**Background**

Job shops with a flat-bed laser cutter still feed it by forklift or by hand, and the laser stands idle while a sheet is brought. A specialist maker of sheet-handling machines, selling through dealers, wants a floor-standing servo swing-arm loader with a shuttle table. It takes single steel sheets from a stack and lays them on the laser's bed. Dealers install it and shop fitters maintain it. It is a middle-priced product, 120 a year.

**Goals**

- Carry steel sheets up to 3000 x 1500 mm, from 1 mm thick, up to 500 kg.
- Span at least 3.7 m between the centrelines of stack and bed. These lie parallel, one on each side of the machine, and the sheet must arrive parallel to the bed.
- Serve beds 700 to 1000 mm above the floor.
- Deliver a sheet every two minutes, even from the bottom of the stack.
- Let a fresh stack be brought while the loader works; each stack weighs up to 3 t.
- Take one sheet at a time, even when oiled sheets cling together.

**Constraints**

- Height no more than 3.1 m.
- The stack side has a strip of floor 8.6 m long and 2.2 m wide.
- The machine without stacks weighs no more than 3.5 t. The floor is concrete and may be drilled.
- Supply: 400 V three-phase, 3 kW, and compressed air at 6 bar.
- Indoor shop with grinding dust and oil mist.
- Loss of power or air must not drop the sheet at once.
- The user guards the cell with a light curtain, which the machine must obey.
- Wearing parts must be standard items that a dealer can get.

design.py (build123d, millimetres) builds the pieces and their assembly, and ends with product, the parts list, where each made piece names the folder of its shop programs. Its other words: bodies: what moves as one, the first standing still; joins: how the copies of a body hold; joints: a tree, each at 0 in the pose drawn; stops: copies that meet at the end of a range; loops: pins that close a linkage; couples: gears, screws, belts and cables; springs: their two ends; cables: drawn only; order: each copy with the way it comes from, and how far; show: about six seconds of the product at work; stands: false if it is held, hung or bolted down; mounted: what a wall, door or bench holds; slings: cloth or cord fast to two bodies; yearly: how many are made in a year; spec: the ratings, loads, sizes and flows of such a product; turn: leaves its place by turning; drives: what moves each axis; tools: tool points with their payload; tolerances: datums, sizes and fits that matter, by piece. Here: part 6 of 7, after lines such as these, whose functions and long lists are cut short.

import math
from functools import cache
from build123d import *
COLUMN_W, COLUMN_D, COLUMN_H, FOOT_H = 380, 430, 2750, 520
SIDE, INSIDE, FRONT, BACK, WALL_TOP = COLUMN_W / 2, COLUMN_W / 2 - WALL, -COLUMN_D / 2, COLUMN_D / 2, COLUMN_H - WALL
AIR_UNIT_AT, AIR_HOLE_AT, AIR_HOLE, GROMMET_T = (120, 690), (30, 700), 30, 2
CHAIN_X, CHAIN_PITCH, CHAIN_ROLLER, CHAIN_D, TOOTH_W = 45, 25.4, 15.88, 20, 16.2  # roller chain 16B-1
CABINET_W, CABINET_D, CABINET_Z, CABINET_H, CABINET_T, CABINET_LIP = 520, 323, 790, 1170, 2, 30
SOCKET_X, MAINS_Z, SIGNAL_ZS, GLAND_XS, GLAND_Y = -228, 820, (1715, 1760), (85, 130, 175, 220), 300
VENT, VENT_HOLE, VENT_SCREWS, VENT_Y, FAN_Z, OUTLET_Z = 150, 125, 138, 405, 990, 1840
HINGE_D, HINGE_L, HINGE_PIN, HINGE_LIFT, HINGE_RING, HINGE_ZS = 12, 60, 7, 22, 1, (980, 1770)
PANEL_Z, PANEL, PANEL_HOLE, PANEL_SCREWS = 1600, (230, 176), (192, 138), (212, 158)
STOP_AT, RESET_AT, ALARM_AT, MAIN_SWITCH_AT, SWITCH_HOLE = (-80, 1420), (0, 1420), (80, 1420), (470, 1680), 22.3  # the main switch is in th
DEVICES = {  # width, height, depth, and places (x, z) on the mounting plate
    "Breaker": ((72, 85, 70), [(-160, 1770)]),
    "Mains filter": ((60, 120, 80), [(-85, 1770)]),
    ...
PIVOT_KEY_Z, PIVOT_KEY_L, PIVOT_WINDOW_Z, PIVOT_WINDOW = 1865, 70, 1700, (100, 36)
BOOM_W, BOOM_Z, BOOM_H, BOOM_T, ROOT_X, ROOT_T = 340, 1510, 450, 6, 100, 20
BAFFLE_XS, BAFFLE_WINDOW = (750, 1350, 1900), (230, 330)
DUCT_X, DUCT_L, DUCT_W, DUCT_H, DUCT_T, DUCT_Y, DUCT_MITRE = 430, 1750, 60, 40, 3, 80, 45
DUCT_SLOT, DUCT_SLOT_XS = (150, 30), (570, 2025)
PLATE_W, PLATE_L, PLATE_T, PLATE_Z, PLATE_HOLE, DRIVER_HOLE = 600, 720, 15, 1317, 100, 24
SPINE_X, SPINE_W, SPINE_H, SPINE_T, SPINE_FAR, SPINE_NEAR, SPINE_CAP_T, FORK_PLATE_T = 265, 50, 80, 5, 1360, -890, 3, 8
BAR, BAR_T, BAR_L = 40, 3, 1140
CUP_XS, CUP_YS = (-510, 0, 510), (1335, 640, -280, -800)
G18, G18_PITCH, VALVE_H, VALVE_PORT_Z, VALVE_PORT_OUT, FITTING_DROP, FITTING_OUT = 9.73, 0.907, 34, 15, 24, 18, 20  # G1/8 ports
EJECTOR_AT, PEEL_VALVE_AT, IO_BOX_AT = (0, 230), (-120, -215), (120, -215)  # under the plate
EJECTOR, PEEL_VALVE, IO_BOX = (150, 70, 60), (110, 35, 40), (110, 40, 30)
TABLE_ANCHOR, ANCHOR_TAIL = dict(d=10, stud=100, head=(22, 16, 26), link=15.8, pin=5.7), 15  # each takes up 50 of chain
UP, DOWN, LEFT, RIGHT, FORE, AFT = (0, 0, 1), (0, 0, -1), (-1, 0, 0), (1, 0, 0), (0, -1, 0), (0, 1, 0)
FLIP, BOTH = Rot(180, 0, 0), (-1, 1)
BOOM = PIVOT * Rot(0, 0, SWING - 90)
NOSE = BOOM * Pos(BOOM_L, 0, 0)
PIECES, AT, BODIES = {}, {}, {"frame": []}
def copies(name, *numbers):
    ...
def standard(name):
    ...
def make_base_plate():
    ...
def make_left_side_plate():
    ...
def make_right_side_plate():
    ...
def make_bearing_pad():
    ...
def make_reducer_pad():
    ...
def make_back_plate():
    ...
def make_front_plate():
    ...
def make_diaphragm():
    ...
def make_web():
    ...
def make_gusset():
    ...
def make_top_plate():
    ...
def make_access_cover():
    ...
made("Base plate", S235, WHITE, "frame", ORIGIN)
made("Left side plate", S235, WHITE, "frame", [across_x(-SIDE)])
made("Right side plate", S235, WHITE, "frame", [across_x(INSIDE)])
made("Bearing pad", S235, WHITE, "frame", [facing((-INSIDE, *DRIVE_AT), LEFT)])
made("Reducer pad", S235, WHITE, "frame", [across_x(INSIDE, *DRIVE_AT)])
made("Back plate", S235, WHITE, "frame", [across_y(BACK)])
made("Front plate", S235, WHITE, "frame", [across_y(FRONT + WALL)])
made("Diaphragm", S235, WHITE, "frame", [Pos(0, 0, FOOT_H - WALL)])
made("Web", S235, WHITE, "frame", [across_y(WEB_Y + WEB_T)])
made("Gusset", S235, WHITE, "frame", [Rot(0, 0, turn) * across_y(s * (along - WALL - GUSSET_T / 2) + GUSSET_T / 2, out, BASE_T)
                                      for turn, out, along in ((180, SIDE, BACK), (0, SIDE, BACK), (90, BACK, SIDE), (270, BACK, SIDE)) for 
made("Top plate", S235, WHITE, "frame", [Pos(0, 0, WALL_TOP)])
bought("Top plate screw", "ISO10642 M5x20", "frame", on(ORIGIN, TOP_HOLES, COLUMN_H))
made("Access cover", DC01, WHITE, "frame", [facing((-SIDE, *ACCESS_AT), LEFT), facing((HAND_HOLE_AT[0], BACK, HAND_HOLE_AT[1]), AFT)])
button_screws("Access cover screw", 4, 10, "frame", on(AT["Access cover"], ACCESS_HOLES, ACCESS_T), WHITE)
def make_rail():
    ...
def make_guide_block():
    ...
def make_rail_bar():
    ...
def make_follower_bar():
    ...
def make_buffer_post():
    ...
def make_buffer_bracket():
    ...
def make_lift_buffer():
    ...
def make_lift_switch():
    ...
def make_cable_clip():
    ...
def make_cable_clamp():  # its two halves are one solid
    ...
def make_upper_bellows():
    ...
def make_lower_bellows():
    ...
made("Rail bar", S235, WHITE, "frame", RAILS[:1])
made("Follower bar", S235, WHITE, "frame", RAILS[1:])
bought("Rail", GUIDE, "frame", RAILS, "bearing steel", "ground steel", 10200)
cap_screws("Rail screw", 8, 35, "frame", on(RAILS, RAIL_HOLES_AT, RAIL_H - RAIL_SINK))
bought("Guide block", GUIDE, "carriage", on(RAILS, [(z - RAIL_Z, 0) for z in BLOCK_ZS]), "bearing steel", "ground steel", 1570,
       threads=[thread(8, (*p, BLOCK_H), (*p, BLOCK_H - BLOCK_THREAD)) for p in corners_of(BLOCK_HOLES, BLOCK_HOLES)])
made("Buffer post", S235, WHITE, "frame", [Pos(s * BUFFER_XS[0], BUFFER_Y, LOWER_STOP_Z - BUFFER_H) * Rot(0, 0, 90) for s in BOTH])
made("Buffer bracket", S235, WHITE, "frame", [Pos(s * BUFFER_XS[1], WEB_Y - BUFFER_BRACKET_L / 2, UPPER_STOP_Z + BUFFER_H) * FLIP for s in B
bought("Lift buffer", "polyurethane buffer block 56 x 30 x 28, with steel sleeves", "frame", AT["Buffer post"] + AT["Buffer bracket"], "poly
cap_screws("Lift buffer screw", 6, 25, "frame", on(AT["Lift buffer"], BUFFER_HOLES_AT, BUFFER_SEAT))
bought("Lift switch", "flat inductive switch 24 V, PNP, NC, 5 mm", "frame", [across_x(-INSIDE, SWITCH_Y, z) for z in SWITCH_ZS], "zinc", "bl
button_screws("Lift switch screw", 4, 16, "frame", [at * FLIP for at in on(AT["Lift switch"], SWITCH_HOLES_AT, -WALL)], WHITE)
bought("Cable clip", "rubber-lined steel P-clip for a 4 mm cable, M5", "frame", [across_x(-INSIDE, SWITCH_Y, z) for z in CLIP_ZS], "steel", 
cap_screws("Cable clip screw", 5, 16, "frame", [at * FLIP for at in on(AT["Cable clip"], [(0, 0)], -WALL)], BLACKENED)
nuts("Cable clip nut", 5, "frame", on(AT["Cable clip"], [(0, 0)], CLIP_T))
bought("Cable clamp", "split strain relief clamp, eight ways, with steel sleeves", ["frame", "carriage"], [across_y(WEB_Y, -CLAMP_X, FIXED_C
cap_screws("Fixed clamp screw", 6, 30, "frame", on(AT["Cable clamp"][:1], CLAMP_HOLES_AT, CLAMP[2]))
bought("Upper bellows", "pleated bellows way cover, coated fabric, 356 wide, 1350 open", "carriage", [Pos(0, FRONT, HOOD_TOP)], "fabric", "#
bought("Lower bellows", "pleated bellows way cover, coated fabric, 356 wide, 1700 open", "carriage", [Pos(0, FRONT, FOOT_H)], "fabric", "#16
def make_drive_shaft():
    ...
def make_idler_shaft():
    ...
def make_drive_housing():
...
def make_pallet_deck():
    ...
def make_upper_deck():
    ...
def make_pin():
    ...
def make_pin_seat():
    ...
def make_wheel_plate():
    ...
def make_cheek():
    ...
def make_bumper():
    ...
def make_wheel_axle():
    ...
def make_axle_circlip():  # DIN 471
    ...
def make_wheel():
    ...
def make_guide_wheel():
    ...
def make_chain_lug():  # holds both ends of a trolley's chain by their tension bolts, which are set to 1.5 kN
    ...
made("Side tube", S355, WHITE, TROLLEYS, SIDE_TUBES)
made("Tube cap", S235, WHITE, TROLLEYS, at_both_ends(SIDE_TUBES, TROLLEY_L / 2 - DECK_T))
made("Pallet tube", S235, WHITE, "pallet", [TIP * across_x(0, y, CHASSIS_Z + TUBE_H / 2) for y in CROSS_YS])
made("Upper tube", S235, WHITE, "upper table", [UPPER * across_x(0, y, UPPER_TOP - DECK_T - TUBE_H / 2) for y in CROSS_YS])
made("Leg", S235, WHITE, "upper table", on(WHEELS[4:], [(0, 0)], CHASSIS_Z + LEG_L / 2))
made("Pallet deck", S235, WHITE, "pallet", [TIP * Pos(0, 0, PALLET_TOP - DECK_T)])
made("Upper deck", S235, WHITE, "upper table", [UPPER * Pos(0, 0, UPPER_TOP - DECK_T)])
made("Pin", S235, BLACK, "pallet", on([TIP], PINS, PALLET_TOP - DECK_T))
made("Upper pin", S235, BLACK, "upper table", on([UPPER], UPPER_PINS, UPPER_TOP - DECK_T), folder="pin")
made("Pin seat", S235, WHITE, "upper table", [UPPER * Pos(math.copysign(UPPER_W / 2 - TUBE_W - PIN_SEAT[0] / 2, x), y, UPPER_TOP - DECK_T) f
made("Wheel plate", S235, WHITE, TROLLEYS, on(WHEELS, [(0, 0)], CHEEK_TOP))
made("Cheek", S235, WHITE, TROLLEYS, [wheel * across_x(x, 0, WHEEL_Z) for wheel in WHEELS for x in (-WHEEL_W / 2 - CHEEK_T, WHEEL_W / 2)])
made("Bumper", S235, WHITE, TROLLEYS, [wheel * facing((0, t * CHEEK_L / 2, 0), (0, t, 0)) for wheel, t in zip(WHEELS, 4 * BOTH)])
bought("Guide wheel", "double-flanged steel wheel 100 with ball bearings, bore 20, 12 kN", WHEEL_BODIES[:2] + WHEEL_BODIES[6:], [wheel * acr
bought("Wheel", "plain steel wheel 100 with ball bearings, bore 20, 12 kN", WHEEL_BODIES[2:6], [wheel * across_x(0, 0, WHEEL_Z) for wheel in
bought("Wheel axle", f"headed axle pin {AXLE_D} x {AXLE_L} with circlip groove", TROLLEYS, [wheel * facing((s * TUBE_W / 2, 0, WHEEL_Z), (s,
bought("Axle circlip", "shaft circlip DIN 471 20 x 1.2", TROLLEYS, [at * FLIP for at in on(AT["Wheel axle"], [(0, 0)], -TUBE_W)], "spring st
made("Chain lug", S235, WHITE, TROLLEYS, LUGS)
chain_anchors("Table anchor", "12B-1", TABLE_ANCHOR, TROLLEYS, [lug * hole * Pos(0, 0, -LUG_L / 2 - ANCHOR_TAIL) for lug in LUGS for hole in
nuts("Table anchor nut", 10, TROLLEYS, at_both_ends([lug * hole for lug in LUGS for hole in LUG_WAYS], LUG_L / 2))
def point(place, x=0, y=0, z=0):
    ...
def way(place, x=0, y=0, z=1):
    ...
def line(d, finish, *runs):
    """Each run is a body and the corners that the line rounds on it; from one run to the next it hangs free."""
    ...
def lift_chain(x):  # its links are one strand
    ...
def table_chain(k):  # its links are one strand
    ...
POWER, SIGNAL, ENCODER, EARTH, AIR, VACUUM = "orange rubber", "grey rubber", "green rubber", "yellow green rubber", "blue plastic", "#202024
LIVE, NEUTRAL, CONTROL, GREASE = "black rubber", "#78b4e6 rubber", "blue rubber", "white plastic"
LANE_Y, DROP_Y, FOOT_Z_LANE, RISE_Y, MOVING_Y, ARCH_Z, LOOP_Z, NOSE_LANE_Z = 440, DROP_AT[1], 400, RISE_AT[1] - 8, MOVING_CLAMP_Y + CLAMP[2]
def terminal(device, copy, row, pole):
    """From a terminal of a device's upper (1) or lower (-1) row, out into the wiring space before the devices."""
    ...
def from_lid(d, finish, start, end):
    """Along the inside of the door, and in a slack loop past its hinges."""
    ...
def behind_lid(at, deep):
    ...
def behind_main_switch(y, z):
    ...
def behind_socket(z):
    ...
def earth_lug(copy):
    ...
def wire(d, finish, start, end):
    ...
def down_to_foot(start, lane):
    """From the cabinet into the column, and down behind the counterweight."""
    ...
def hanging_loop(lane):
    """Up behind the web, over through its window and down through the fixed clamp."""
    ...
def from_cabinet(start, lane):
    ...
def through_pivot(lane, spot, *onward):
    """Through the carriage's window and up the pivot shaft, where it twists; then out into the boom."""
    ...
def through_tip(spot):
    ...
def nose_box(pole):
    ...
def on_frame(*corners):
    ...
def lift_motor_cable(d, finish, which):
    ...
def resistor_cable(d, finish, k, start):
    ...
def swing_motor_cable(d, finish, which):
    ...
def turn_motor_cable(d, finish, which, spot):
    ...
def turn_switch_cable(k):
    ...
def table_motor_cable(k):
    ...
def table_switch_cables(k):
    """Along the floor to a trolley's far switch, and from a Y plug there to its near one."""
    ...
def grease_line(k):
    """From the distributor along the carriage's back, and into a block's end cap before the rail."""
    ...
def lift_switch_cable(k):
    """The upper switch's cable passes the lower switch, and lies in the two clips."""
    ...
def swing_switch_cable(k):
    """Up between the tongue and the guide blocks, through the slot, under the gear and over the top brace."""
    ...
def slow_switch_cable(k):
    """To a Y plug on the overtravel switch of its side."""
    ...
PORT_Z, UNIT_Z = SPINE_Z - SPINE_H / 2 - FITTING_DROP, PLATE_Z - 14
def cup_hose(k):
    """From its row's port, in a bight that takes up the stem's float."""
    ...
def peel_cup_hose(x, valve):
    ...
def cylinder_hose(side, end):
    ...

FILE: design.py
# Supply rails
#   400 V, three phases (black cables) and neutral (light blue), 16 A: mains inlet, main switch, breaker, filter, two safety contactors in series, terminal row; each has four poles.
#   Earth, 4 mm2: mains inlet, stud in the column, earth bar of the terminal row, stud in the door; each motor by a core of its cable.
#   230 V, one phase each and neutral from the terminal row: three servo drives (4 A rated, 12 A peak each). They are on different phases, so their DC links stay apart.
#   400 V from the terminal row: two inverters (1.6 A rated, 3 A peak each).
#   24 V, 10 A, from the power supply, which takes a phase and neutral ahead of the contactors: PLC, touch panel, safety relay, fan, ejector, alarm and switches.
#   24 V through the safety relay: the brakes (0.5 A each) by its delayed output, and the PLC's outputs for the peel valve by its instant one.
#   Air, 6 bar, 300 l/min: air unit, 12 mm hose, ejector, and from its manifold the peel valve.
# Loads, their drivers and their cables
#   Lift, swing and turn motor with brake: servo drives 1, 2 and 3 and their brake outputs; orange cables, 4 x 0.75 + 2 x 0.34 mm2.
#   Their absolute encoders: the same drives; green cables. All lines through the pivot and the tip are made for torsion.
#   Pallet and upper table motor with brake and encoder: inverters 1 and 2; black hybrid cables along the floor, 4 x 1 + 2 x 0.5 + 2 x 0.34 mm2.
#   Overtravel switches of lift and swing, the swing's slow-down switches, the trolleys' end switches, pressure switch: PLC inputs; grey cables.
#   Turn switches: PLC, by the nose box and its grey cable of 16 cores. Ejector's valves, vacuum switch, peel valve, contact switch: the same way, from the signal box.
#   Emergency stop and light curtain: both channels of the safety relay, a stop of category 1. At once it tells the PLC, which brakes all drives at their peak torque (the swing takes 1.5 s),
#     and centres the peel valve; after 1.5 s it opens the five drives' safe torque off, the brakes' supply and both contactors. The vacuum stays. The reset button starts it again.
#   Vacuum alarm: PLC output, when the vacuum switch or the pressure switch drops. Fan: terminal row, 24 V.
#   Braking resistor: lift drive; its thermal switch: safety relay. The swing and turn drives brake into their built-in resistors. Signal sockets: PLC (laser) and safety relay (the light curtain that guards the cell).
MAINS_CHAIN = [("Breaker", 1, -1), ("Mains filter", 1, -1)], [("Mains filter", 1, 1), ("Contactor", 1, 1)], [("Contactor", 1, -1), ("Contactor", 2, -1)], [("Contactor", 2, 1), ("Terminal row", 1, 1)], [("Mains filter", 1, 1), ("Power supply", 1, 1)]
DRIVE_UNITS = [*[("Servo drive", k) for k in (1, 2, 3)], *[("Inverter", k) for k in (1, 2)]]
CABLES = [
    *[lift_chain(s * CHAIN_X) for s in BOTH], *[table_chain(k) for k in range(2)],
    *[wire(d, finish, [(SOCKET_X + x, BACK + out, MAINS_Z + z) for out in (14, 105)] + [(SOCKET_X + 70, LANE_Y + 25 + x, MAINS_Z + 60)], behind_main_switch(x, -5)) for d, finish, x, z in ((8, LIVE, -4, 0), (4, NEUTRAL, 4, 5))],
    wire(4, EARTH, [(SOCKET_X + 6, BACK + out, MAINS_Z - 3) for out in (14, 45)], earth_lug(1)),
    wire(4, EARTH, earth_lug(2), terminal("Terminal row", 1, -1, 0)), from_lid(4, EARTH, earth_lug(3), terminal("Terminal row", 1, -1, 22)),
    *[wire(d, finish, behind_main_switch(y, 5), terminal("Breaker", 1, 1, pole)) for d, finish, y, pole in ((8, LIVE, -4, 1), (4, NEUTRAL, 4, 4))],
    *[wire(d, finish, terminal(*start, pole), terminal(*end, pole)) for start, end in MAINS_CHAIN for d, finish, pole in ((6, LIVE, 1), (4, NEUTRAL, 3))],
    *[wire(d, finish, terminal(*start), terminal(*end)) for d, finish, start, end in (
        *[(5, LIVE, ("Terminal row", 1, 1, 5 + 4 * k), (*unit, 1, 0)) for k, unit in enumerate(DRIVE_UNITS)], *[(4, NEUTRAL, ("Terminal row", 1, 1, 6 + 4 * k), (*unit, 1, 0)) for k, unit in enumerate(DRIVE_UNITS[:3])],
        (4, CONTROL, ("Power supply", 1, -1, 0), ("PLC", 1, 1, 19)), (4, CONTROL, ("Power supply", 1, -1, 4), ("Safety relay", 1, 1, 6)), (4, CONTROL, ("Power supply", 1, -1, 2), ("Terminal row", 1, 1, 24)),
        *[(4, CONTROL, ("Safety relay", 1, 1, 1 + k), ("Contactor", k, -1, 4)) for k in (1, 2)], (4, CONTROL, ("Safety relay", 1, 1, 0), ("PLC", 1, 1, 17)),
        *[(5, CONTROL, ("Safety relay", 1, -1, k), (*unit, 1, 4)) for k, unit in enumerate(DRIVE_UNITS)],  # each: both channels of safe torque off, and the brake's supply
        *[(4, SIGNAL, ("PLC", 1, -1, 10 + k), (*unit, 1, 1)) for k, unit in enumerate(DRIVE_UNITS)])],
    *[from_lid(d, SIGNAL, behind_lid(at, deep), terminal(*end)) for d, at, deep, end in (
        (4, STOP_AT, 45, ("Safety relay", 1, -1, 5)), (4, RESET_AT, 45, ("Safety relay", 1, -1, 6)), (4, ALARM_AT, 45, ("PLC", 1, -1, 19)), (5, (40, PANEL_Z), 35, ("PLC", 1, 1, 8)))],
    wire(5, SIGNAL, behind_socket(SIGNAL_ZS[0]), terminal("PLC", 1, 1, 0)), wire(5, SIGNAL, behind_socket(SIGNAL_ZS[1]), terminal("Safety relay", 1, 1, 4)),
    wire(4, CONTROL, [(-CABINET_W / 2 + out, VENT_Y, FAN_Z) for out in (50, 110)], terminal("Terminal row", 1, -1, 3)),
    resistor_cable(6, LIVE, 0, terminal("Servo drive", 1, -1, 3)), resistor_cable(6, SIGNAL, 1, terminal("Safety relay", 1, 1, 5)),
    lift_motor_cable(8, POWER, 0), lift_motor_cable(6, ENCODER, 1), swing_motor_cable(8, POWER, 0), swing_motor_cable(6, ENCODER, 1), turn_motor_cable(8, POWER, 0, (-9, 9)), turn_motor_cable(6, ENCODER, 1, (10, -8)),
    *[cable(k) for cable in (table_motor_cable, lift_switch_cable, swing_switch_cable, slow_switch_cable, turn_switch_cable) for k in range(2)],
    *table_switch_cables(0), *table_switch_cables(1), *[grease_line(k) for k in range(6)],
    line(4, SIGNAL, (*down_to_foot(terminal("PLC", 1, -1, 8), -1)[:-1], (AIR_HOLE_AT[0], DROP_Y, AIR_HOLE_AT[1] + 9), (AIR_HOLE_AT[0], BACK + 52, AIR_HOLE_AT[1] + 9), (AIR_UNIT_AT[0] - 35, BACK + 52, AIR_HOLE_AT[1] + 9))),
    line(6, SIGNAL, from_cabinet(terminal("PLC", 1, -1, 7), 4), *through_pivot(4, (10, 8), point(BOOM, BAFFLE_XS[-1] + 60, -40, PIVOT_WINDOW_Z), point(BOOM, PINION_X, -100, NOSE_LANE_Z), point(NOSE, -110, -60, NOSE_LANE_Z), *nose_box(-1)[::-1])),
    line(6, SIGNAL, ("boom", *nose_box(2), *through_tip((-16, -16))),
         on_frame((-16, -16, PLATE_Z + 50), (-16, -16, UNIT_Z - 8), (IO_BOX_AT[0] - 30, IO_BOX_AT[1] + 90, UNIT_Z), (IO_BOX_AT[0] - 30, IO_BOX_AT[1] + IO_BOX[1] / 2, UNIT_Z))),
    line(4, SIGNAL, on_frame((IO_BOX_AT[0] + 30, IO_BOX_AT[1] + IO_BOX[1] / 2, UNIT_Z), (IO_BOX_AT[0] + 30, 0, UNIT_Z), (55, 120, UNIT_Z), (55, EJECTOR_AT[1] - EJECTOR[1] / 2, UNIT_Z))),
    line(4, SIGNAL, on_frame((IO_BOX_AT[0] - IO_BOX[0] / 2, IO_BOX_AT[1], UNIT_Z), (PEEL_VALVE_AT[0] + PEEL_VALVE[0] / 2, PEEL_VALVE_AT[1], UNIT_Z))),
    line(4, SIGNAL, on_frame((LEAD_HOLE_AT[0], IO_BOX_AT[1] - IO_BOX[1] / 2, UNIT_Z), (*LEAD_HOLE_AT, UNIT_Z), (*LEAD_HOLE_AT, PLATE_Z + 95), (*CONTACT_AT, PLATE_Z + 95), (*CONTACT_AT, PLATE_Z + 66))),
    line(12, AIR, ("frame", (AIR_UNIT_AT[0] - 35, BACK + 40, AIR_HOLE_AT[1] - 3), (AIR_HOLE_AT[0], BACK + 40, AIR_HOLE_AT[1] - 3), (AIR_HOLE_AT[0], DROP_Y - 35, AIR_HOLE_AT[1] - 3), (-98, DROP_Y - 35, 640), (-98, DROP_Y, 560), (-98, DROP_Y, FOOT_Z_LANE), *hanging_loop(7)),
         *through_pivot(7, (-8, -8), *[point(BOOM, x, DUCT_Y, z) for x, z in ((DUCT_SLOT_XS[0] - 170, BOOM_Z + 90), (DUCT_SLOT_XS[0] + 30, BOOM_Z - DUCT_H / 2), (DUCT_SLOT_XS[1] - 35, BOOM_Z - DUCT_H / 2), (PINION_X, NOSE_LANE_Z))], *through_tip((12, 16))),
         on_frame((12, 16, PLATE_Z + 50), (12, 16, UNIT_Z - 18), (12, EJECTOR_AT[1] - EJECTOR[1] / 2, UNIT_Z - 18))),
    line(6, AIR, on_frame((-50, EJECTOR_AT[1] - EJECTOR[1] / 2, UNIT_Z), (-50, 100, UNIT_Z), (PEEL_VALVE_AT[0] + 30, 0, UNIT_Z), (PEEL_VALVE_AT[0] + 30, PEEL_VALVE_AT[1] + PEEL_VALVE[1] / 2, UNIT_Z))),
    *[cylinder_hose(side, end) for side in range(2) for end in range(2)],
    *[line(8, VACUUM, on_frame((s * EJECTOR[0] / 2, EJECTOR_AT[1], UNIT_Z - 10), (s * 180, EJECTOR_AT[1], UNIT_Z - 10), (s * 180, 0, PORT_Z), (s * (SPINE_X - FITTING_OUT + 10), 0, PORT_Z))) for s in BOTH],
    *[cup_hose(k) for k in range(len(CUPS))],

    *[peel_cup_hose(x, valve) for x, valve in zip(CUP_XS, AT["Peel cup valve"])],
]


# ================================================================ order of assembly
def put(what, direction=UP, travel=200):
    """One step; a name stands for all its copies."""
    return {"put": [c for n in ([what] if isinstance(what, str) else what) for c in (copies(n) if n in AT else [n])], "from": list(direction), "travel": round(travel)}


def axially(name, travel, *numbers, sense=1):
    """Each copy along its own z; parallel ones in one step."""
    steps = {}
    for k in numbers or range(1, len(AT[name]) + 1):
        steps.setdefault(tuple(way(AT[name][k - 1], z=sense)), []).append(f"{name}-{k}")
    return [put(names, direction, travel) for direction, names in steps.items()]


def singly(names, direction=UP, travel=200):
    return [put(c, direction, travel) for n in names for c in (copies(n) if n in AT else [n])]


def group(name, *steps):
    return {"group": name, "steps": list(steps)}


def along_path(what, *moves):
    return {"put": put(what)["put"], "path": [list(move) for move in moves]}


def unit(axis):
    return [f"{axis} reducer", f"{axis} reducer input", f"{axis} reducer output"]


def shaft_steps(name, k, bearing):
    """A cross shaft with its keys, sprockets and bearings."""
    ends = (2 * k - 1, 2 * k)
    rings = [put([f"{name} bearing {ring} ring-{n}" for ring in ("inner", "outer")], direction, 60) for n, direction in zip(ends[:bearing], (LEFT, RIGHT))]
    return [put(f"{name} shaft-{k}"), *axially(f"{name} key", 20, *ends), *axially(f"{name} sprocket", 330, *ends), *axially(f"{name} sprocket screw", 40, *ends), *rings]


def bar_steps(row):
    """A cross bar with its sleeves, holders and stem guides; the middle holder goes on before the sleeves are welded."""
    three = [3 * row + k for k in (1, 2, 3)]
    return [*[group(f"holder {k}", put(f"Holder-{k}"), put(f"Stem guide-{k}", AFT, 60), put(f"Holder nut-{k}", UP, 30), *singly(copies("Guide bush", 2 * k - 1, 2 * k), UP, 60)) for k in three],
            group(f"bar {row + 1}", put(f"Cross bar-{row + 1}"), put(f"@holder {three[1]}", RIGHT, BAR_L), put(copies("Bar sleeve", 2 * row + 1, 2 * row + 2), UP, 60), *axially("Sleeve nut", 30, 2 * row + 1, 2 * row + 2),
                  put(f"@holder {three[0]}", LEFT), put(f"@holder {three[2]}", RIGHT),
                  put(copies("Clamp knob", *three), UP, 40), *axially("Bar plug", 30, 2 * row + 1, 2 * row + 2))]


def anchor_steps(k):
    """A table chain's tension bolt, through its lock nut and the lug, and then its draw nut."""
    (tail, lock), reach = copies("Table anchor nut", 2 * k - 1, 2 * k), TABLE_ANCHOR["stud"]
    return [put(lock, DOWN, 300), along_path(f"Table anchor-{k}", way(AT["Table anchor"][k - 1], z=reach), (0, 0, -300)), along_path(tail, way(AT["Table anchor"][k - 1], z=-20), (0, 0, -300))]


BOOM_WAY, BOOM_LEFT, BOOM_RIGHT = way(BOOM, 1, 0, 0), way(BOOM, 0, 1, 0), way(BOOM, 0, -1, 0)
ORDER = [
    put("Base plate"), put("Left side plate"), *singly(["Back plate", "Front plate", "Diaphragm", "Web", "Guide strip"], RIGHT, 500), put("Right side plate", RIGHT, 500), *[put(copies("Gusset", *four), UP, COLUMN_H) for four in (range(1, 5), range(5, 9))], put(["Rail bar", "Follower bar", "Buffer post", "Buffer bracket"], FORE),
    put("Bearing pad", LEFT, 30), put("Reducer pad", RIGHT, 30),
    group("counterweight", put("Counterweight"), *[step for name in ("Guide shoe", "Guide shoe washer", "Guide shoe screw") for step in axially(name, 50)], *[put(copies("Shoe liner", *range(first, 13, 3)), UP, 100) for first in (1, 2, 3)], put("Weight anchor nut", UP, 30), put("Weight anchor", UP, 80)), put("@counterweight", UP, 2000),
    put("Cable clip", FORE), put("Cable clip screw", LEFT, 40), along_path("Cable clip nut", (8, 0, 0), (0, -200, 0)), put("Cable clamp-1", FORE), put("Fixed clamp screw", FORE),
    put("Rail", FORE), put("Rail screw", FORE), put("Guide block", UP, 1500), put("Lift buffer", FORE), *[along_path(copies("Lift buffer screw", *four), (0, 0, z), (0, -200, 0)) for four, z in ((range(1, 5), 50), (range(5, 9), -50))], put("Lift switch", FORE), put("Lift switch screw", LEFT, 40),
    group("lower idler", *shaft_steps("Idler", 2, 2)), put("@lower idler", UP, 450), group("front idler", *shaft_steps("Idler", 1, 2)), put("@front idler", UP, 300), *axially("Idler shim", 30), *axially("Idler housing", 60), *axially("Idler housing screw", 40),
    group("drive shaft", *shaft_steps("Drive", 1, 1), *axially("Reducer key", 20)), put("@drive shaft", RIGHT, 450), put("Drive shim", LEFT, 30), put("Drive housing", LEFT, 60), put("Drive housing screw", LEFT, 40), put("Grease nipple", LEFT, 20),
    put(unit("Lift"), RIGHT), put("Lift reducer screw", RIGHT), put("Lift reducer dowel", RIGHT), put(["Lift motor", "Lift rotor"], DOWN, 60), put("Lift motor screw", DOWN), *axially("Lift hub screw", 80),

    group("swing drive", put(unit("Swing")), put(["Swing motor", "Swing rotor"], DOWN, 60), put("Swing motor screw", DOWN), *axially("Swing hub screw", 80)),
    group("carriage", put("Carriage plate"), put("Top shelf", UP, 150), *singly(["Low shelf", "Carriage rib", "Shelf brace", "Top brace", "Swing stop", "Ledge"], FORE, 400), put("Bellows bar", DOWN, 40), put("Clamp bracket", DOWN, 40),
          put("Window grommet", AFT, 120), put("Cable clamp-2", AFT, 40), put("Moving clamp screw", FORE, 400), put("Moving clamp nut", AFT, 40),
          along_path("@swing drive", (0, 0, -70), (0, -500, 0)), put("Swing reducer screw"), put("Grease distributor", AFT, 120), put("Distributor screw", AFT, 120), put("Guide nipple", FORE, 400),
          put("Upper anchor nut"), put("Carriage anchor"), put("Lower anchor nut", DOWN, 60), *axially("Swing buffer", 100)),
    put("@carriage", FORE, 300), put("Block screw", FORE, 400), put("Swing switch"), put("Swing switch nut"),
    *[group(f"pivot housing {k}", put(f"Pivot housing-{k}"), *axially("Pivot outer ring", 60, k), *axially("Pivot seal", 30, k, sense=-1), *axially("Pivot nipple", 20, k)) for k in (1, 2)],
    put("@pivot housing 1"), put("@pivot housing 2", DOWN), *axially("Pivot housing screw", 150),

    group("boom", put("Root plate"), put("Boom floor", BOOM_WAY), put("Nose floor", BOOM_WAY), put("Baffle", UP, 500), put("Boom side-1", BOOM_RIGHT), put("Boom side-2", BOOM_LEFT), put("Boom roof"), put(["Motor rest", "Stop bar", "Nose tie"], UP, 500),
          put("Seat ring", DOWN), put("Duct", DOWN), put("Duct cap", DOWN), put("Hub plate", way(BOOM, -1, 0, 0)), put("Hub skin", way(BOOM, -1, 0, 0), 300), put("Striker", way(BOOM, -1, 0, 0), 300)),
    put("@boom", BOOM_WAY, 500), group("pivot shaft", put("Pivot shaft"), put("Pivot inner ring-1", DOWN, 700), put("Upper spacer", DOWN, 700), *axially("Pivot key", 40)),
    put("@pivot shaft", UP, 700), put("Pivot shim", DOWN), put("Lower spacer", DOWN), put("Pivot inner ring-2", DOWN), put("Pivot locknut", DOWN),
    group("grease cap", put("Grease cap"), put("Felt ring", UP, 50)), put("@grease cap", DOWN, 100), put("Swing gear"), put("Swing gear screw"), put("Swing gear dowel"),
    group("swing pinion", put("Swing pinion"), put(["Pinion bearing inner ring", "Pinion bearing outer ring"], UP, 30)), put("@swing pinion"), *singly(["Swing end washer", "Swing end screw", "Bridge post", "Pinion bridge", "Bridge screw"]),
    group("hood", put("Hood skirt"), put("Hood roof", UP, 30)), put("@hood"), *axially("Hood screw", 30),
    put(["Tip outer ring", "Tip inner ring"], DOWN), put("Tip ring screw", DOWN), *axially("Ring nipple", 20),
    *[along_path(name, (0, 0, lift), way(BOOM, 450, 0, 0)) for name, lift in (("Gear hub", 42), ("Turn gear", 8))], put("Turn gear screw", UP, 600), put("Turn dog", UP, 600), put("Turn dog screw", UP, 600), put("Turn buffer", BOOM_WAY, 25),
    group("turn drive", put("Motor plate"), put(unit("Turn"), UP, 100), put("Turn reducer screw", DOWN, 80), put(["Turn motor", "Turn rotor"], UP, 60), put("Turn motor screw"), *axially("Turn hub screw", 80),
          put("Turn pinion", DOWN, 80), put("Turn end washer", DOWN, 30), put("Turn end screw", DOWN, 40)),
    put("@turn drive", UP, 600), put("Motor plate washer", UP, 600), put("Motor plate screw", UP, 600),
    group("switch plate", put("Switch plate"), put("Turn switch"), put("Turn switch nut"), put("Nose box"), put("Nose box screw")), put("@switch plate", UP, 600), put("Switch plate screw", UP, 600),

    group("pedestal", put("Frame plate"), put("Neck"), put("Pedestal rib"), put("Turntable"), put("Hanger", DOWN), *axially("Hanger nut", 30), put(list(UNDER_PLATE), DOWN), put("Unit screw", DOWN), put("Contact switch"), put("Contact switch nut")),
    *[group(f"spine {k}", put(f"Spine-{k}"), put(f"Spine cap-{k}", AFT, 30), put(f"Fork plate-{k}", FORE, 30), put(copies("Fork", 2 * k - 1, 2 * k), FORE, 60)) for k in (1, 2)],
    *[step for row in range(len(CUP_YS)) for step in bar_steps(row)],
    *[group(f"lever {k}", put(f"Lever-{k}"), put(copies("Lever boss", 2 * k - 1, 2 * k), RIGHT, 60), put(copies("Lever bush", 2 * k - 1, 2 * k), RIGHT, 60)) for k in (1, 2)],
    group("peel bar", put("Peel bar"), put("Post"), put("Peel sleeve", UP, 60), *axially("Peel plug", 30), *singly(["@lever 1", "@lever 2"]), *[step for name in ("Post pin", "Post pin nut", "Stop pin", "Stop pin nut") for step in axially(name, 80)],
          put("Peel stem", DOWN, 100), put("Peel stem nut", UP, 30), put("Peel cup valve", UP, 30), put("Bellows cup", DOWN, 40), put("Peel check valve", DOWN, 60)),
    *[group(f"cylinder {k}", put([f"Cylinder barrel-{k}", f"Cylinder rod-{k}"]), put(f"Rod nut-{k}", FORE, 50), put(f"Clevis-{k}", FORE, 50)) for k in (1, 2)],
    group("suction frame", put("@spine 1"), put("@spine 2"), *singly(["@bar 4", "@bar 3", "@pedestal", "@bar 2", "@bar 1"], AFT, SPINE_L + PLATE_L), *axially("Sleeve lock nut", 40), *axially("Sleeve screw", 40), put(["Hose tee", "Hose elbow"], DOWN),
          put("Stem spring", DOWN), put("Stem", DOWN, 250), *[along_path(name, (0, 0, 20), (0, 150, 0)) for name in ("Stem washer", "Stem nut")], along_path("Cup valve", (0, 0, 12), (0, 150, 0)), put("Cup", DOWN, 40), put("Check valve", DOWN, 40),
          put("@peel bar", FORE), *axially("Lever pin", 100), *axially("Lever pin nut", 40), *singly(["@cylinder 1", "@cylinder 2"]), *[step for name in ("Barrel pin", "Barrel pin nut", "Clevis pin", "Clevis pin nut") for step in axially(name, 100)]),
    put("@suction frame", DOWN, 100), put("Turntable screw", DOWN, 400),
    *axially("Cover shim", 30), group("nose cover", put("Cover back"), put("Cover side-1", BOOM_RIGHT, 30), put("Cover side-2", BOOM_LEFT, 30)), put("@nose cover", UP, 600), *axially("Cover screw", 30),
    put("Boom cover"), put("Boom cover screw"),

    group("cabinet", put("Cabinet shell"), *[along_path(copies("Vent nut", *four), (x, 0, 0), (0, 0, CABINET_H)) for four, x in ((range(1, 5), 10), (range(5, 9), -10))],
          put("Cabinet end-1", DOWN, 30), put("Cabinet end-2", UP, 30), put(["Cabinet sill", "Lower hinge"], AFT, 30), put("Hinge ring", UP, 30),
          *[step for name in ("Mains inlet", "Signal socket", "Gland", "Main switch", "Filter fan", "Outlet filter", "Vent screw") for step in axially(name, 70)],
          *[along_path(f"Gland nut-{k}", [40 * v for v in way(at)], (-at.position.X / 2, 0, (LID_Z - at.position.Z) / 4), (0, 400, 0)) for k, at in enumerate(AT["Gland nut"], 1)], along_path("Switch nut-4", (-100, 0, 0), (0, 200, 0))),
    group("switchgear", put("Mounting plate"), put(list(DEVICES), AFT), put("Device screw", AFT)),
    group("lid", put("Cabinet lid"), put("Upper hinge", RIGHT, 30), put("Panel nut", FORE, 30), put(["Touch panel", "Emergency stop", "Reset button", "Vacuum alarm", "Lock barrel"], AFT, 80), put("Panel screw", AFT, 30),
          put([*copies("Switch nut", 1, 2, 3), "Lock nut"], FORE, 80), put("Lock plug", FORE, 80), put("Lid gasket", FORE, 40), put("Lid earth screw", AFT, 30), put("Earth lug-3", FORE, 30), put("Lid earth nut", FORE, 30)),
    put("@cabinet", AFT), *singly(["Earth lug-1", "Earth lug-2", "Earth screw", "Hose grommet", "Cable entry"], AFT, 400), put("Cable entry screw", AFT, 400), put("Mounting spacer", AFT, 400), put("@switchgear", AFT, 400), put("Cabinet screw", AFT, 400),
    along_path("@lid", (0, 0, HINGE_LIFT + 3), (0, 200, 0)), put(["Air unit", "Braking resistor"], AFT), put(["Air unit screw", "Resistor screw"], AFT),
    put("Top plate"), put("Top plate screw"), *axially("Access cover", 400), *axially("Access cover screw", 400), put("Upper bellows", FORE), put("Lower bellows", FORE, 400),

    group("table", *singly(["Rail beam", "Cross beam", "Track", "Chain rail", "Track stop"]), *axially("Table buffer", 30), put("Switch bracket", RIGHT, 60), put("Table switch", RIGHT, 100), *axially("Table switch nut", 80), *axially("Beam cap", 30), put(["Foot plate", "Foot lug"], DOWN), put("Lug gusset"), put(["Ear", "Motor ear"]), put("End plate"), put("End gusset"),
          put("Levelling foot", DOWN, 100), put("Foot nut", UP, 400), put("Return sprocket"), *axially("Return axle", 150), *axially("Return axle nut", 50),
          *[put([f"Table motor-{k}", f"Table motor shaft-{k}"], direction, 120) for k, direction in ((1, RIGHT), (2, LEFT))], *[step for name in ("Table motor screw", "Table sprocket", "Table sprocket screw") for step in axially(name, 100)]),
    put("@table", RIGHT, 2500),
    group("pallet", put(copies("Side tube", 1, 2)), put("Pallet tube"), *axially("Tube cap", 30, 1, 2, 3, 4), put("Pin"), put("Pallet deck"), put(copies("Wheel plate", 1, 2, 3, 4), DOWN),
          put(copies("Cheek", *range(1, 9)), DOWN), put(["Chain lug-1", *copies("Bumper", 1, 2, 3, 4)], DOWN), put([*copies("Guide wheel", 1, 2), *copies("Wheel", 1, 2)], DOWN), *axially("Wheel axle", 100, 1, 2, 3, 4), *axially("Axle circlip", 30, 1, 2, 3, 4), *anchor_steps(1), *anchor_steps(2)),
    along_path("@pallet", (0, 0, 200), (2500, 0, 0)),
    group("upper table", put(copies("Side tube", 3, 4)), put("Upper tube"), *axially("Tube cap", 30, 5, 6, 7, 8), put("Pin seat"), put("Upper pin"), put("Upper deck"), put("Leg", DOWN), put(copies("Wheel plate", 5, 6, 7, 8), DOWN),
          put(copies("Cheek", *range(9, 17)), DOWN), put(["Chain lug-2", *copies("Bumper", 5, 6, 7, 8)], DOWN), put([*copies("Guide wheel", 3, 4), *copies("Wheel", 3, 4)], DOWN), *axially("Wheel axle", 100, 5, 6, 7, 8), *axially("Axle circlip", 30, 5, 6, 7, 8), *anchor_steps(3), *anchor_steps(4)),
    put("@upper table", UP, 400), along_path("Sheet", (0, 0, -100), (2500, 0, 0)),
]

if __name__ == "__main__":
    assembly = Compound(children=[
        AT["Upper bellows"][0] * make_upper_bellows(),  # Upper bellows-1
        AT["Lower bellows"][0] * make_lower_bellows(),  # Lower bellows-1
        AT["Base plate"][0] * make_base_plate(),  # Base plate-1
        AT["Left side plate"][0] * make_left_side_plate(),  # Left side plate-1
        AT["Right side plate"][0] * make_right_side_plate(),  # Right side plate-1
        AT["Bearing pad"][0] * make_bearing_pad(),  # Bearing pad-1
        AT["Reducer pad"][0] * make_reducer_pad(),  # Reducer pad-1
        AT["Back plate"][0] * make_back_plate(),  # Back plate-1
        AT["Front plate"][0] * make_front_plate(),  # Front plate-1
        AT["Diaphragm"][0] * make_diaphragm(),  # Diaphragm-1
        AT["Web"][0] * make_web(),  # Web-1
        *[at * make_gusset() for at in AT["Gusset"]],  # Gusset
        AT["Top plate"][0] * make_top_plate(),  # Top plate-1
        *[at * standard("Top plate screw") for at in AT["Top plate screw"]],  # Top plate screw
        *[at * make_access_cover() for at in AT["Access cover"]],  # Access cover
        *[at * standard("Access cover screw") for at in AT["Access cover screw"]],  # Access cover screw
        AT["Rail bar"][0] * make_rail_bar(),  # Rail bar-1
        AT["Follower bar"][0] * make_follower_bar(),  # Follower bar-1
        *[at * make_rail() for at in AT["Rail"]],  # Rail
        *[at * standard("Rail screw") for at in AT["Rail screw"]],  # Rail screw
        *[at * make_guide_block() for at in AT["Guide block"]],  # Guide block
        *[at * make_buffer_post() for at in AT["Buffer post"]],  # Buffer post
        *[at * make_buffer_bracket() for at in AT["Buffer bracket"]],  # Buffer bracket
        *[at * make_lift_buffer() for at in AT["Lift buffer"]],  # Lift buffer
        *[at * standard("Lift buffer screw") for at in AT["Lift buffer screw"]],  # Lift buffer screw
        *[at * make_lift_switch() for at in AT["Lift switch"]],  # Lift switch
        *[at * standard("Lift switch screw") for at in AT["Lift switch screw"]],  # Lift switch screw
        *[at * make_cable_clip() for at in AT["Cable clip"]],  # Cable clip
        *[at * standard("Cable clip screw") for at in AT["Cable clip screw"]],  # Cable clip screw
        *[at * standard("Cable clip nut") for at in AT["Cable clip nut"]],  # Cable clip nut
        *[at * make_cable_clamp() for at in AT["Cable clamp"]],  # Cable clamp
        *[at * standard("Fixed clamp screw") for at in AT["Fixed clamp screw"]],  # Fixed clamp screw
        AT["Drive shaft"][0] * make_drive_shaft(),  # Drive shaft-1
        *[at * make_idler_shaft() for at in AT["Idler shaft"]],  # Idler shaft
        *[at * standard("Drive key") for at in AT["Drive key"]],  # Drive key
        AT["Reducer key"][0] * standard("Reducer key"),  # Reducer key-1
        *[at * standard("Idler key") for at in AT["Idler key"]],  # Idler key
        *[at * standard("Drive sprocket") for at in AT["Drive sprocket"]],  # Drive sprocket
        *[at * standard("Drive sprocket screw") for at in AT["Drive sprocket screw"]],  # Drive sprocket screw
        *[at * standard("Idler sprocket") for at in AT["Idler sprocket"]],  # Idler sprocket
        *[at * standard("Idler sprocket screw") for at in AT["Idler sprocket screw"]],  # Idler sprocket screw
        AT["Drive bearing inner ring"][0] * standard("Drive bearing inner ring"),  # Drive bearing inner ring-1
        AT["Drive bearing outer ring"][0] * standard("Drive bearing outer ring"),  # Drive bearing outer ring-1
        *[at * standard("Idler bearing inner ring") for at in AT["Idler bearing inner ring"]],  # Idler bearing inner ring
        *[at * standard("Idler bearing outer ring") for at in AT["Idler bearing outer ring"]],  # Idler bearing outer ring
        AT["Drive shim"][0] * standard("Drive shim"),  # Drive shim-1
        *[at * standard("Idler shim") for at in AT["Idler shim"]],  # Idler shim
        AT["Drive housing"][0] * make_drive_housing(),  # Drive housing-1
        *[at * make_idler_housing() for at in AT["Idler housing"]],  # Idler housing
        *[at * standard("Drive housing screw") for at in AT["Drive housing screw"]],  # Drive housing screw
        *[at * standard("Idler housing screw") for at in AT["Idler housing screw"]],  # Idler housing screw
        AT["Grease nipple"][0] * standard("Grease nipple"),  # Grease nipple-1
        AT["Lift reducer"][0] * make_lift_reducer(),  # Lift reducer-1
        AT["Lift reducer output"][0] * make_lift_reducer_output(),  # Lift reducer output-1
        AT["Lift reducer input"][0] * make_lift_reducer_input(),  # Lift reducer input-1
        *[at * standard("Lift reducer screw") for at in AT["Lift reducer screw"]],  # Lift reducer screw
        *[at * standard("Lift reducer dowel") for at in AT["Lift reducer dowel"]],  # Lift reducer dowel
        AT["Lift motor"][0] * make_lift_motor(),  # Lift motor-1
        AT["Lift rotor"][0] * make_lift_rotor(),  # Lift rotor-1
        AT["Lift hub screw"][0] * standard("Lift hub screw"),  # Lift hub screw-1
        *[at * standard("Lift motor screw") for at in AT["Lift motor screw"]],  # Lift motor screw
        AT["Counterweight"][0] * make_counterweight(),  # Counterweight-1
        *[at * make_guide_shoe() for at in AT["Guide shoe"]],  # Guide shoe
        *[at * make_shoe_liner() for at in AT["Shoe liner"]],  # Shoe liner
        *[at * standard("Guide shoe washer") for at in AT["Guide shoe washer"]],  # Guide shoe washer
        *[at * standard("Guide shoe screw") for at in AT["Guide shoe screw"]],  # Guide shoe screw
        *[at * make_guide_strip() for at in AT["Guide strip"]],  # Guide strip
        *[at * standard("Weight anchor") for at in AT["Weight anchor"]],  # Weight anchor
        *[at * standard("Weight anchor nut") for at in AT["Weight anchor nut"]],  # Weight anchor nut
        AT["Cabinet shell"][0] * make_cabinet_shell(),  # Cabinet shell-1
        *[at * make_cabinet_end() for at in AT["Cabinet end"]],  # Cabinet end
        *[at * make_cabinet_sill() for at in AT["Cabinet sill"]],  # Cabinet sill
        AT["Cabinet lid"][0] * make_cabinet_lid(),  # Cabinet lid-1
        AT["Lid gasket"][0] * make_lid_gasket(),  # Lid gasket-1
        *[at * make_lower_hinge() for at in AT["Lower hinge"]],  # Lower hinge
        *[at * make_upper_hinge() for at in AT["Upper hinge"]],  # Upper hinge
        *[at * standard("Hinge ring") for at in AT["Hinge ring"]],  # Hinge ring
        *[at * make_lock_barrel() for at in AT["Lock barrel"]],  # Lock barrel
        *[at * make_lock_plug() for at in AT["Lock plug"]],  # Lock plug
        *[at * standard("Lock nut") for at in AT["Lock nut"]],  # Lock nut
        AT["Cable entry"][0] * make_cable_entry(),  # Cable entry-1
        *[at * standard("Cable entry screw") for at in AT["Cable entry screw"]],  # Cable entry screw
        AT["Mounting plate"][0] * make_mounting_plate(),  # Mounting plate-1
        *[at * standard("Mounting spacer") for at in AT["Mounting spacer"]],  # Mounting spacer
        *[at * standard("Cabinet screw") for at in AT["Cabinet screw"]],  # Cabinet screw
        AT["Breaker"][0] * standard("Breaker"),  # Breaker-1
        AT["Mains filter"][0] * standard("Mains filter"),  # Mains filter-1
        *[at * standard("Contactor") for at in AT["Contactor"]],  # Contactor
        AT["Power supply"][0] * standard("Power supply"),  # Power supply-1
        AT["PLC"][0] * standard("PLC"),  # PLC-1
        AT["Safety relay"][0] * standard("Safety relay"),  # Safety relay-1
        *[at * standard("Servo drive") for at in AT["Servo drive"]],  # Servo drive
        *[at * standard("Inverter") for at in AT["Inverter"]],  # Inverter
        AT["Terminal row"][0] * standard("Terminal row"),  # Terminal row-1
        *[at * standard("Device screw") for at in AT["Device screw"]],  # Device screw
        AT["Braking resistor"][0] * standard("Braking resistor"),  # Braking resistor-1
        *[at * standard("Resistor screw") for at in AT["Resistor screw"]],  # Resistor screw
        AT["Filter fan"][0] * make_filter_fan(),  # Filter fan-1
        AT["Outlet filter"][0] * make_outlet_filter(),  # Outlet filter-1
        *[at * standard("Vent screw") for at in AT["Vent screw"]],  # Vent screw
        AT["Touch panel"][0] * make_touch_panel(),  # Touch panel-1
        *[at * standard("Panel screw") for at in AT["Panel screw"]],  # Panel screw
        *[at * standard("Vent nut") for at in AT["Vent nut"]],  # Vent nut
        *[at * standard("Panel nut") for at in AT["Panel nut"]],  # Panel nut
        AT["Emergency stop"][0] * make_emergency_stop(),  # Emergency stop-1
        AT["Reset button"][0] * make_reset_button(),  # Reset button-1
        AT["Vacuum alarm"][0] * make_vacuum_alarm(),  # Vacuum alarm-1
        AT["Main switch"][0] * make_main_switch(),  # Main switch-1
        *[at * standard("Switch nut") for at in AT["Switch nut"]],  # Switch nut
        AT["Mains inlet"][0] * standard("Mains inlet"),  # Mains inlet-1
        *[at * standard("Signal socket") for at in AT["Signal socket"]],  # Signal socket
        *[at * make_gland() for at in AT["Gland"]],  # Gland
        *[at * standard("Gland nut") for at in AT["Gland nut"]],  # Gland nut
        AT["Air unit"][0] * make_air_unit(),  # Air unit-1
        *[at * standard("Air unit screw") for at in AT["Air unit screw"]],  # Air unit screw
        AT["Hose grommet"][0] * make_hose_grommet(),  # Hose grommet-1
        *[at * make_earth_lug() for at in AT["Earth lug"]],  # Earth lug
        AT["Earth screw"][0] * standard("Earth screw"),  # Earth screw-1
        AT["Lid earth screw"][0] * standard("Lid earth screw"),  # Lid earth screw-1
        AT["Lid earth nut"][0] * standard("Lid earth nut"),  # Lid earth nut-1
        AT["Carriage plate"][0] * make_carriage_plate(),  # Carriage plate-1
        *[at * standard("Block screw") for at in AT["Block screw"]],  # Block screw
        AT["Grease distributor"][0] * make_grease_distributor(),  # Grease distributor-1
        *[at * standard("Distributor screw") for at in AT["Distributor screw"]],  # Distributor screw
        AT["Guide nipple"][0] * standard("Guide nipple"),  # Guide nipple-1
        AT["Window grommet"][0] * make_window_grommet(),  # Window grommet-1
        AT["Top shelf"][0] * make_top_shelf(),  # Top shelf-1
        AT["Low shelf"][0] * make_low_shelf(),  # Low shelf-1
        *[at * make_carriage_rib() for at in AT["Carriage rib"]],  # Carriage rib
        *[at * make_shelf_brace() for at in AT["Shelf brace"]],  # Shelf brace
        *[at * make_top_brace() for at in AT["Top brace"]],  # Top brace
        *[at * make_ledge() for at in AT["Ledge"]],  # Ledge
        AT["Bellows bar"][0] * make_bellows_bar(),  # Bellows bar-1
        AT["Clamp bracket"][0] * make_clamp_bracket(),  # Clamp bracket-1
        *[at * standard("Moving clamp screw") for at in AT["Moving clamp screw"]],  # Moving clamp screw
        *[at * standard("Moving clamp nut") for at in AT["Moving clamp nut"]],  # Moving clamp nut
        AT["Hood skirt"][0] * make_hood_skirt(),  # Hood skirt-1
        AT["Hood roof"][0] * make_hood_roof(),  # Hood roof-1
        *[at * standard("Hood screw") for at in AT["Hood screw"]],  # Hood screw
        *[at * make_swing_stop() for at in AT["Swing stop"]],  # Swing stop
        *[at * make_swing_buffer() for at in AT["Swing buffer"]],  # Swing buffer
        *[at * standard("Swing switch") for at in AT["Swing switch"]],  # Swing switch
        *[at * standard("Swing switch nut") for at in AT["Swing switch nut"]],  # Swing switch nut
        *[at * standard("Carriage anchor") for at in AT["Carriage anchor"]],  # Carriage anchor
        *[at * standard("Upper anchor nut") for at in AT["Upper anchor nut"]],  # Upper anchor nut
        *[at * standard("Lower anchor nut") for at in AT["Lower anchor nut"]],  # Lower anchor nut
        *[at * make_pivot_housing() for at in AT["Pivot housing"]],  # Pivot housing
        *[at * standard("Pivot housing screw") for at in AT["Pivot housing screw"]],  # Pivot housing screw
        *[at * make_pivot_outer_ring() for at in AT["Pivot outer ring"]],  # Pivot outer ring
        *[at * make_pivot_inner_ring() for at in AT["Pivot inner ring"]],  # Pivot inner ring
        *[at * make_pivot_seal() for at in AT["Pivot seal"]],  # Pivot seal
        *[at * standard("Pivot nipple") for at in AT["Pivot nipple"]],  # Pivot nipple
        AT["Pivot shaft"][0] * make_pivot_shaft(),  # Pivot shaft-1
        AT["Pivot key"][0] * standard("Pivot key"),  # Pivot key-1
        AT["Upper spacer"][0] * make_upper_spacer(),  # Upper spacer-1
        AT["Lower spacer"][0] * make_lower_spacer(),  # Lower spacer-1
        AT["Pivot shim"][0] * standard("Pivot shim"),  # Pivot shim-1
        AT["Pivot locknut"][0] * make_pivot_locknut(),  # Pivot locknut-1
        AT["Grease cap"][0] * make_grease_cap(),  # Grease cap-1
        AT["Felt ring"][0] * standard("Felt ring"),  # Felt ring-1
        AT["Swing gear"][0] * make_swing_gear(),  # Swing gear-1
        *[at * standard("Swing gear screw") for at in AT["Swing gear screw"]],  # Swing gear screw
        *[at * standard("Swing gear dowel") for at in AT["Swing gear dowel"]],  # Swing gear dowel
        AT["Swing reducer"][0] * make_swing_reducer(),  # Swing reducer-1
        AT["Swing reducer input"][0] * make_swing_reducer_input(),  # Swing reducer input-1
        AT["Swing reducer output"][0] * make_swing_reducer_output(),  # Swing reducer output-1
        *[at * standard("Swing reducer screw") for at in AT["Swing reducer screw"]],  # Swing reducer screw
        AT["Swing motor"][0] * make_swing_motor(),  # Swing motor-1
        AT["Swing rotor"][0] * make_swing_rotor(),  # Swing rotor-1
        AT["Swing hub screw"][0] * standard("Swing hub screw"),  # Swing hub screw-1
        *[at * standard("Swing motor screw") for at in AT["Swing motor screw"]],  # Swing motor screw
        AT["Swing pinion"][0] * make_swing_pinion(),  # Swing pinion-1
        AT["Swing end washer"][0] * standard("Swing end washer"),  # Swing end washer-1
        AT["Swing end screw"][0] * standard("Swing end screw"),  # Swing end screw-1
        AT["Pinion bearing inner ring"][0] * standard("Pinion bearing inner ring"),  # Pinion bearing inner ring-1
        AT["Pinion bearing outer ring"][0] * standard("Pinion bearing outer ring"),  # Pinion bearing outer ring-1
        AT["Pinion bridge"][0] * make_pinion_bridge(),  # Pinion bridge-1
        *[at * make_bridge_post() for at in AT["Bridge post"]],  # Bridge post
        *[at * standard("Bridge screw") for at in AT["Bridge screw"]],  # Bridge screw
        *[at * make_hub_plate() for at in AT["Hub plate"]],  # Hub plate
        AT["Hub skin"][0] * make_hub_skin(),  # Hub skin-1
        AT["Root plate"][0] * make_root_plate(),  # Root plate-1
        *[at * make_striker() for at in AT["Striker"]],  # Striker
        *[at * make_boom_side() for at in AT["Boom side"]],  # Boom side
        AT["Boom roof"][0] * make_boom_roof(),  # Boom roof-1
        *[at * standard("Boom cover") for at in AT["Boom cover"]],  # Boom cover
        *[at * standard("Boom cover screw") for at in AT["Boom cover screw"]],  # Boom cover screw
        AT["Boom floor"][0] * make_boom_floor(),  # Boom floor-1
        *[at * make_baffle() for at in AT["Baffle"]],  # Baffle
        AT["Nose floor"][0] * make_nose_floor(),  # Nose floor-1
        AT["Nose tie"][0] * make_nose_tie(),  # Nose tie-1
        AT["Seat ring"][0] * make_seat_ring(),  # Seat ring-1
        AT["Duct"][0] * make_duct(),  # Duct-1
        AT["Duct cap"][0] * make_duct_cap(),  # Duct cap-1
        *[at * make_cover_side() for at in AT["Cover side"]],  # Cover side
        AT["Cover back"][0] * make_cover_back(),  # Cover back-1
        *[at * standard("Cover shim") for at in AT["Cover shim"]],  # Cover shim
        *[at * standard("Cover screw") for at in AT["Cover screw"]],  # Cover screw
        AT["Tip outer ring"][0] * make_tip_outer_ring(),  # Tip outer ring-1
        AT["Ring nipple"][0] * standard("Ring nipple"),  # Ring nipple-1
        AT["Tip inner ring"][0] * make_tip_inner_ring(),  # Tip inner ring-1
        *[at * standard("Tip ring screw") for at in AT["Tip ring screw"]],  # Tip ring screw
        AT["Gear hub"][0] * make_gear_hub(),  # Gear hub-1
        AT["Turn gear"][0] * make_turn_gear(),  # Turn gear-1
        *[at * standard("Turn gear screw") for at in AT["Turn gear screw"]],  # Turn gear screw
        *[at * make_motor_rest() for at in AT["Motor rest"]],  # Motor rest
        AT["Motor plate"][0] * make_motor_plate(),  # Motor plate-1
        *[at * standard("Motor plate washer") for at in AT["Motor plate washer"]],  # Motor plate washer
        *[at * standard("Motor plate screw") for at in AT["Motor plate screw"]],  # Motor plate screw
        AT["Turn reducer"][0] * make_turn_reducer(),  # Turn reducer-1
        AT["Turn reducer input"][0] * make_turn_reducer_input(),  # Turn reducer input-1
        AT["Turn reducer output"][0] * make_turn_reducer_output(),  # Turn reducer output-1
        *[at * standard("Turn reducer screw") for at in AT["Turn reducer screw"]],  # Turn reducer screw
        AT["Turn motor"][0] * make_turn_motor(),  # Turn motor-1
        AT["Turn rotor"][0] * make_turn_rotor(),  # Turn rotor-1
        AT["Turn hub screw"][0] * standard("Turn hub screw"),  # Turn hub screw-1
        *[at * standard("Turn motor screw") for at in AT["Turn motor screw"]],  # Turn motor screw
        AT["Turn pinion"][0] * make_turn_pinion(),  # Turn pinion-1
        AT["Turn end washer"][0] * standard("Turn end washer"),  # Turn end washer-1
        AT["Turn end screw"][0] * standard("Turn end screw"),  # Turn end screw-1
        AT["Turn dog"][0] * make_turn_dog(),  # Turn dog-1
        *[at * standard("Turn dog screw") for at in AT["Turn dog screw"]],  # Turn dog screw
        AT["Stop bar"][0] * make_stop_bar(),  # Stop bar-1
        *[at * standard("Turn buffer") for at in AT["Turn buffer"]],  # Turn buffer
        AT["Switch plate"][0] * make_switch_plate(),  # Switch plate-1
        *[at * standard("Switch plate screw") for at in AT["Switch plate screw"]],  # Switch plate screw
        *[at * standard("Turn switch") for at in AT["Turn switch"]],  # Turn switch
        *[at * standard("Turn switch nut") for at in AT["Turn switch nut"]],  # Turn switch nut
        AT["Nose box"][0] * standard("Nose box"),  # Nose box-1
        *[at * standard("Nose box screw") for at in AT["Nose box screw"]],  # Nose box screw
        AT["Turntable"][0] * make_turntable(),  # Turntable-1
        *[at * standard("Turntable screw") for at in AT["Turntable screw"]],  # Turntable screw
        AT["Neck"][0] * make_neck(),  # Neck-1
        *[at * make_pedestal_rib() for at in AT["Pedestal rib"]],  # Pedestal rib
        AT["Frame plate"][0] * make_frame_plate(),  # Frame plate-1
        AT["Ejector"][0] * standard("Ejector"),  # Ejector-1
        AT["Peel valve"][0] * standard("Peel valve"),  # Peel valve-1
        AT["Signal box"][0] * standard("Signal box"),  # Signal box-1
        *[at * standard("Unit screw") for at in AT["Unit screw"]],  # Unit screw
        AT["Contact switch"][0] * standard("Contact switch"),  # Contact switch-1
        AT["Contact switch nut"][0] * standard("Contact switch nut"),  # Contact switch nut-1
        *[at * make_spine() for at in AT["Spine"]],  # Spine
        *[at * make_spine_cap() for at in AT["Spine cap"]],  # Spine cap
        *[at * make_fork_plate() for at in AT["Fork plate"]],  # Fork plate
        *[at * make_hanger() for at in AT["Hanger"]],  # Hanger
        *[at * make_bar_sleeve() for at in AT["Bar sleeve"]],  # Bar sleeve
        *[at * standard("Hanger nut") for at in AT["Hanger nut"]],  # Hanger nut
        *[at * standard("Sleeve nut") for at in AT["Sleeve nut"]],  # Sleeve nut
        *[at * standard("Sleeve screw") for at in AT["Sleeve screw"]],  # Sleeve screw
        *[at * standard("Sleeve lock nut") for at in AT["Sleeve lock nut"]],  # Sleeve lock nut
        *[at * make_cross_bar() for at in AT["Cross bar"]],  # Cross bar
        *[at * make_holder() for at in AT["Holder"]],  # Holder
        *[at * standard("Holder nut") for at in AT["Holder nut"]],  # Holder nut
        *[at * make_stem_guide() for at in AT["Stem guide"]],  # Stem guide
        *[at * standard("Guide bush") for at in AT["Guide bush"]],  # Guide bush
        *[at * make_clamp_knob() for at in AT["Clamp knob"]],  # Clamp knob
        *[at * make_stem() for at in AT["Stem"]],  # Stem
        *[at * make_stem_spring() for at in AT["Stem spring"]],  # Stem spring
        *[at * standard("Stem washer") for at in AT["Stem washer"]],  # Stem washer
        *[at * standard("Stem nut") for at in AT["Stem nut"]],  # Stem nut
        *[at * make_cup() for at in AT["Cup"]],  # Cup
        *[at * standard("Check valve") for at in AT["Check valve"]],  # Check valve
        *[at * make_cup_valve() for at in AT["Cup valve"]],  # Cup valve
        *[at * make_hose_tee() for at in AT["Hose tee"]],  # Hose tee
        *[at * make_hose_elbow() for at in AT["Hose elbow"]],  # Hose elbow
        *[at * standard("Bar plug") for at in AT["Bar plug"]],  # Bar plug
        AT["Sheet"][0] * make_sheet(),  # Sheet-1
        *[at * make_fork() for at in AT["Fork"]],  # Fork
        *[at * make_lever() for at in AT["Lever"]],  # Lever
        *[at * make_lever_boss() for at in AT["Lever boss"]],  # Lever boss
        *[at * standard("Lever bush") for at in AT["Lever bush"]],  # Lever bush
        *[at * make_post() for at in AT["Post"]],  # Post
        AT["Peel bar"][0] * make_peel_bar(),  # Peel bar-1
        *[at * standard("Peel plug") for at in AT["Peel plug"]],  # Peel plug
        *[at * standard("Peel sleeve") for at in AT["Peel sleeve"]],  # Peel sleeve
        *[at * make_peel_stem() for at in AT["Peel stem"]],  # Peel stem
        *[at * standard("Peel stem nut") for at in AT["Peel stem nut"]],  # Peel stem nut
        *[at * make_bellows_cup() for at in AT["Bellows cup"]],  # Bellows cup
        *[at * standard("Peel check valve") for at in AT["Peel check valve"]],  # Peel check valve
        *[at * standard("Peel cup valve") for at in AT["Peel cup valve"]],  # Peel cup valve
        *[at * make_cylinder_barrel() for at in AT["Cylinder barrel"]],  # Cylinder barrel
        *[at * make_cylinder_rod() for at in AT["Cylinder rod"]],  # Cylinder rod
        *[at * standard("Rod nut") for at in AT["Rod nut"]],  # Rod nut
        *[at * make_clevis() for at in AT["Clevis"]],  # Clevis
        *[at * standard("Lever pin") for at in AT["Lever pin"]],  # Lever pin
        *[at * standard("Lever pin nut") for at in AT["Lever pin nut"]],  # Lever pin nut
        *[at * standard("Post pin") for at in AT["Post pin"]],  # Post pin
        *[at * standard("Post pin nut") for at in AT["Post pin nut"]],  # Post pin nut
        *[at * standard("Stop pin") for at in AT["Stop pin"]],  # Stop pin
        *[at * standard("Stop pin nut") for at in AT["Stop pin nut"]],  # Stop pin nut
        *[at * standard("Barrel pin") for at in AT["Barrel pin"]],  # Barrel pin
        *[at * standard("Barrel pin nut") for at in AT["Barrel pin nut"]],  # Barrel pin nut
        *[at * standard("Clevis pin") for at in AT["Clevis pin"]],  # Clevis pin
        *[at * standard("Clevis pin nut") for at in AT["Clevis pin nut"]],  # Clevis pin nut
        *[at * make_rail_beam() for at in AT["Rail beam"]],  # Rail beam
        *[at * make_cross_beam() for at in AT["Cross beam"]],  # Cross beam
        *[at * make_beam_cap() for at in AT["Beam cap"]],  # Beam cap
        *[at * make_track() for at in AT["Track"]],  # Track
        *[at * make_chain_rail() for at in AT["Chain rail"]],  # Chain rail
        *[at * make_track_stop() for at in AT["Track stop"]],  # Track stop
        *[at * standard("Table buffer") for at in AT["Table buffer"]],  # Table buffer
        *[at * make_switch_bracket() for at in AT["Switch bracket"]],  # Switch bracket
        *[at * standard("Table switch") for at in AT["Table switch"]],  # Table switch
        *[at * standard("Table switch nut") for at in AT["Table switch nut"]],  # Table switch nut
        *[at * make_foot_plate() for at in AT["Foot plate"]],  # Foot plate
        *[at * make_foot_lug() for at in AT["Foot lug"]],  # Foot lug
        *[at * make_levelling_foot() for at in AT["Levelling foot"]],  # Levelling foot
        *[at * standard("Foot nut") for at in AT["Foot nut"]],  # Foot nut

        *[at * make_ear() for at in AT["Ear"]],  # Ear
        *[at * make_motor_ear() for at in AT["Motor ear"]],  # Motor ear
        *[at * make_end_plate() for at in AT["End plate"]],  # End plate
        *[at * make_end_gusset() for at in AT["End gusset"]],  # End gusset
        *[at * standard("Lug gusset") for at in AT["Lug gusset"]],  # Lug gusset
        *[at * make_return_sprocket() for at in AT["Return sprocket"]],  # Return sprocket
        *[at * standard("Return axle") for at in AT["Return axle"]],  # Return axle
        *[at * standard("Return axle nut") for at in AT["Return axle nut"]],  # Return axle nut
        *[at * make_table_motor() for at in AT["Table motor"]],  # Table motor
        *[at * make_table_motor_shaft() for at in AT["Table motor shaft"]],  # Table motor shaft
        *[at * standard("Table motor screw") for at in AT["Table motor screw"]],  # Table motor screw
        *[at * standard("Table sprocket") for at in AT["Table sprocket"]],  # Table sprocket
        *[at * standard("Table sprocket screw") for at in AT["Table sprocket screw"]],  # Table sprocket screw
        *[at * make_side_tube() for at in AT["Side tube"]],  # Side tube
        *[at * make_tube_cap() for at in AT["Tube cap"]],  # Tube cap
        *[at * make_pallet_tube() for at in AT["Pallet tube"]],  # Pallet tube
        *[at * make_upper_tube() for at in AT["Upper tube"]],  # Upper tube
        *[at * make_leg() for at in AT["Leg"]],  # Leg
        AT["Pallet deck"][0] * make_pallet_deck(),  # Pallet deck-1
        AT["Upper deck"][0] * make_upper_deck(),  # Upper deck-1
        *[at * make_pin() for at in AT["Pin"]],  # Pin
        *[at * standard("Upper pin") for at in AT["Upper pin"]],  # Upper pin
        *[at * make_pin_seat() for at in AT["Pin seat"]],  # Pin seat
        *[at * make_wheel_plate() for at in AT["Wheel plate"]],  # Wheel plate
        *[at * make_cheek() for at in AT["Cheek"]],  # Cheek
        *[at * make_bumper() for at in AT["Bumper"]],  # Bumper
        *[at * make_guide_wheel() for at in AT["Guide wheel"]],  # Guide wheel
        *[at * make_wheel() for at in AT["Wheel"]],  # Wheel
        *[at * make_wheel_axle() for at in AT["Wheel axle"]],  # Wheel axle
        *[at * make_axle_circlip() for at in AT["Axle circlip"]],  # Axle circlip
        *[at * make_chain_lug() for at in AT["Chain lug"]],  # Chain lug
        *[at * standard("Table anchor") for at in AT["Table anchor"]],  # Table anchor
        *[at * standard("Table anchor nut") for at in AT["Table anchor nut"]],  # Table anchor nut
    ])
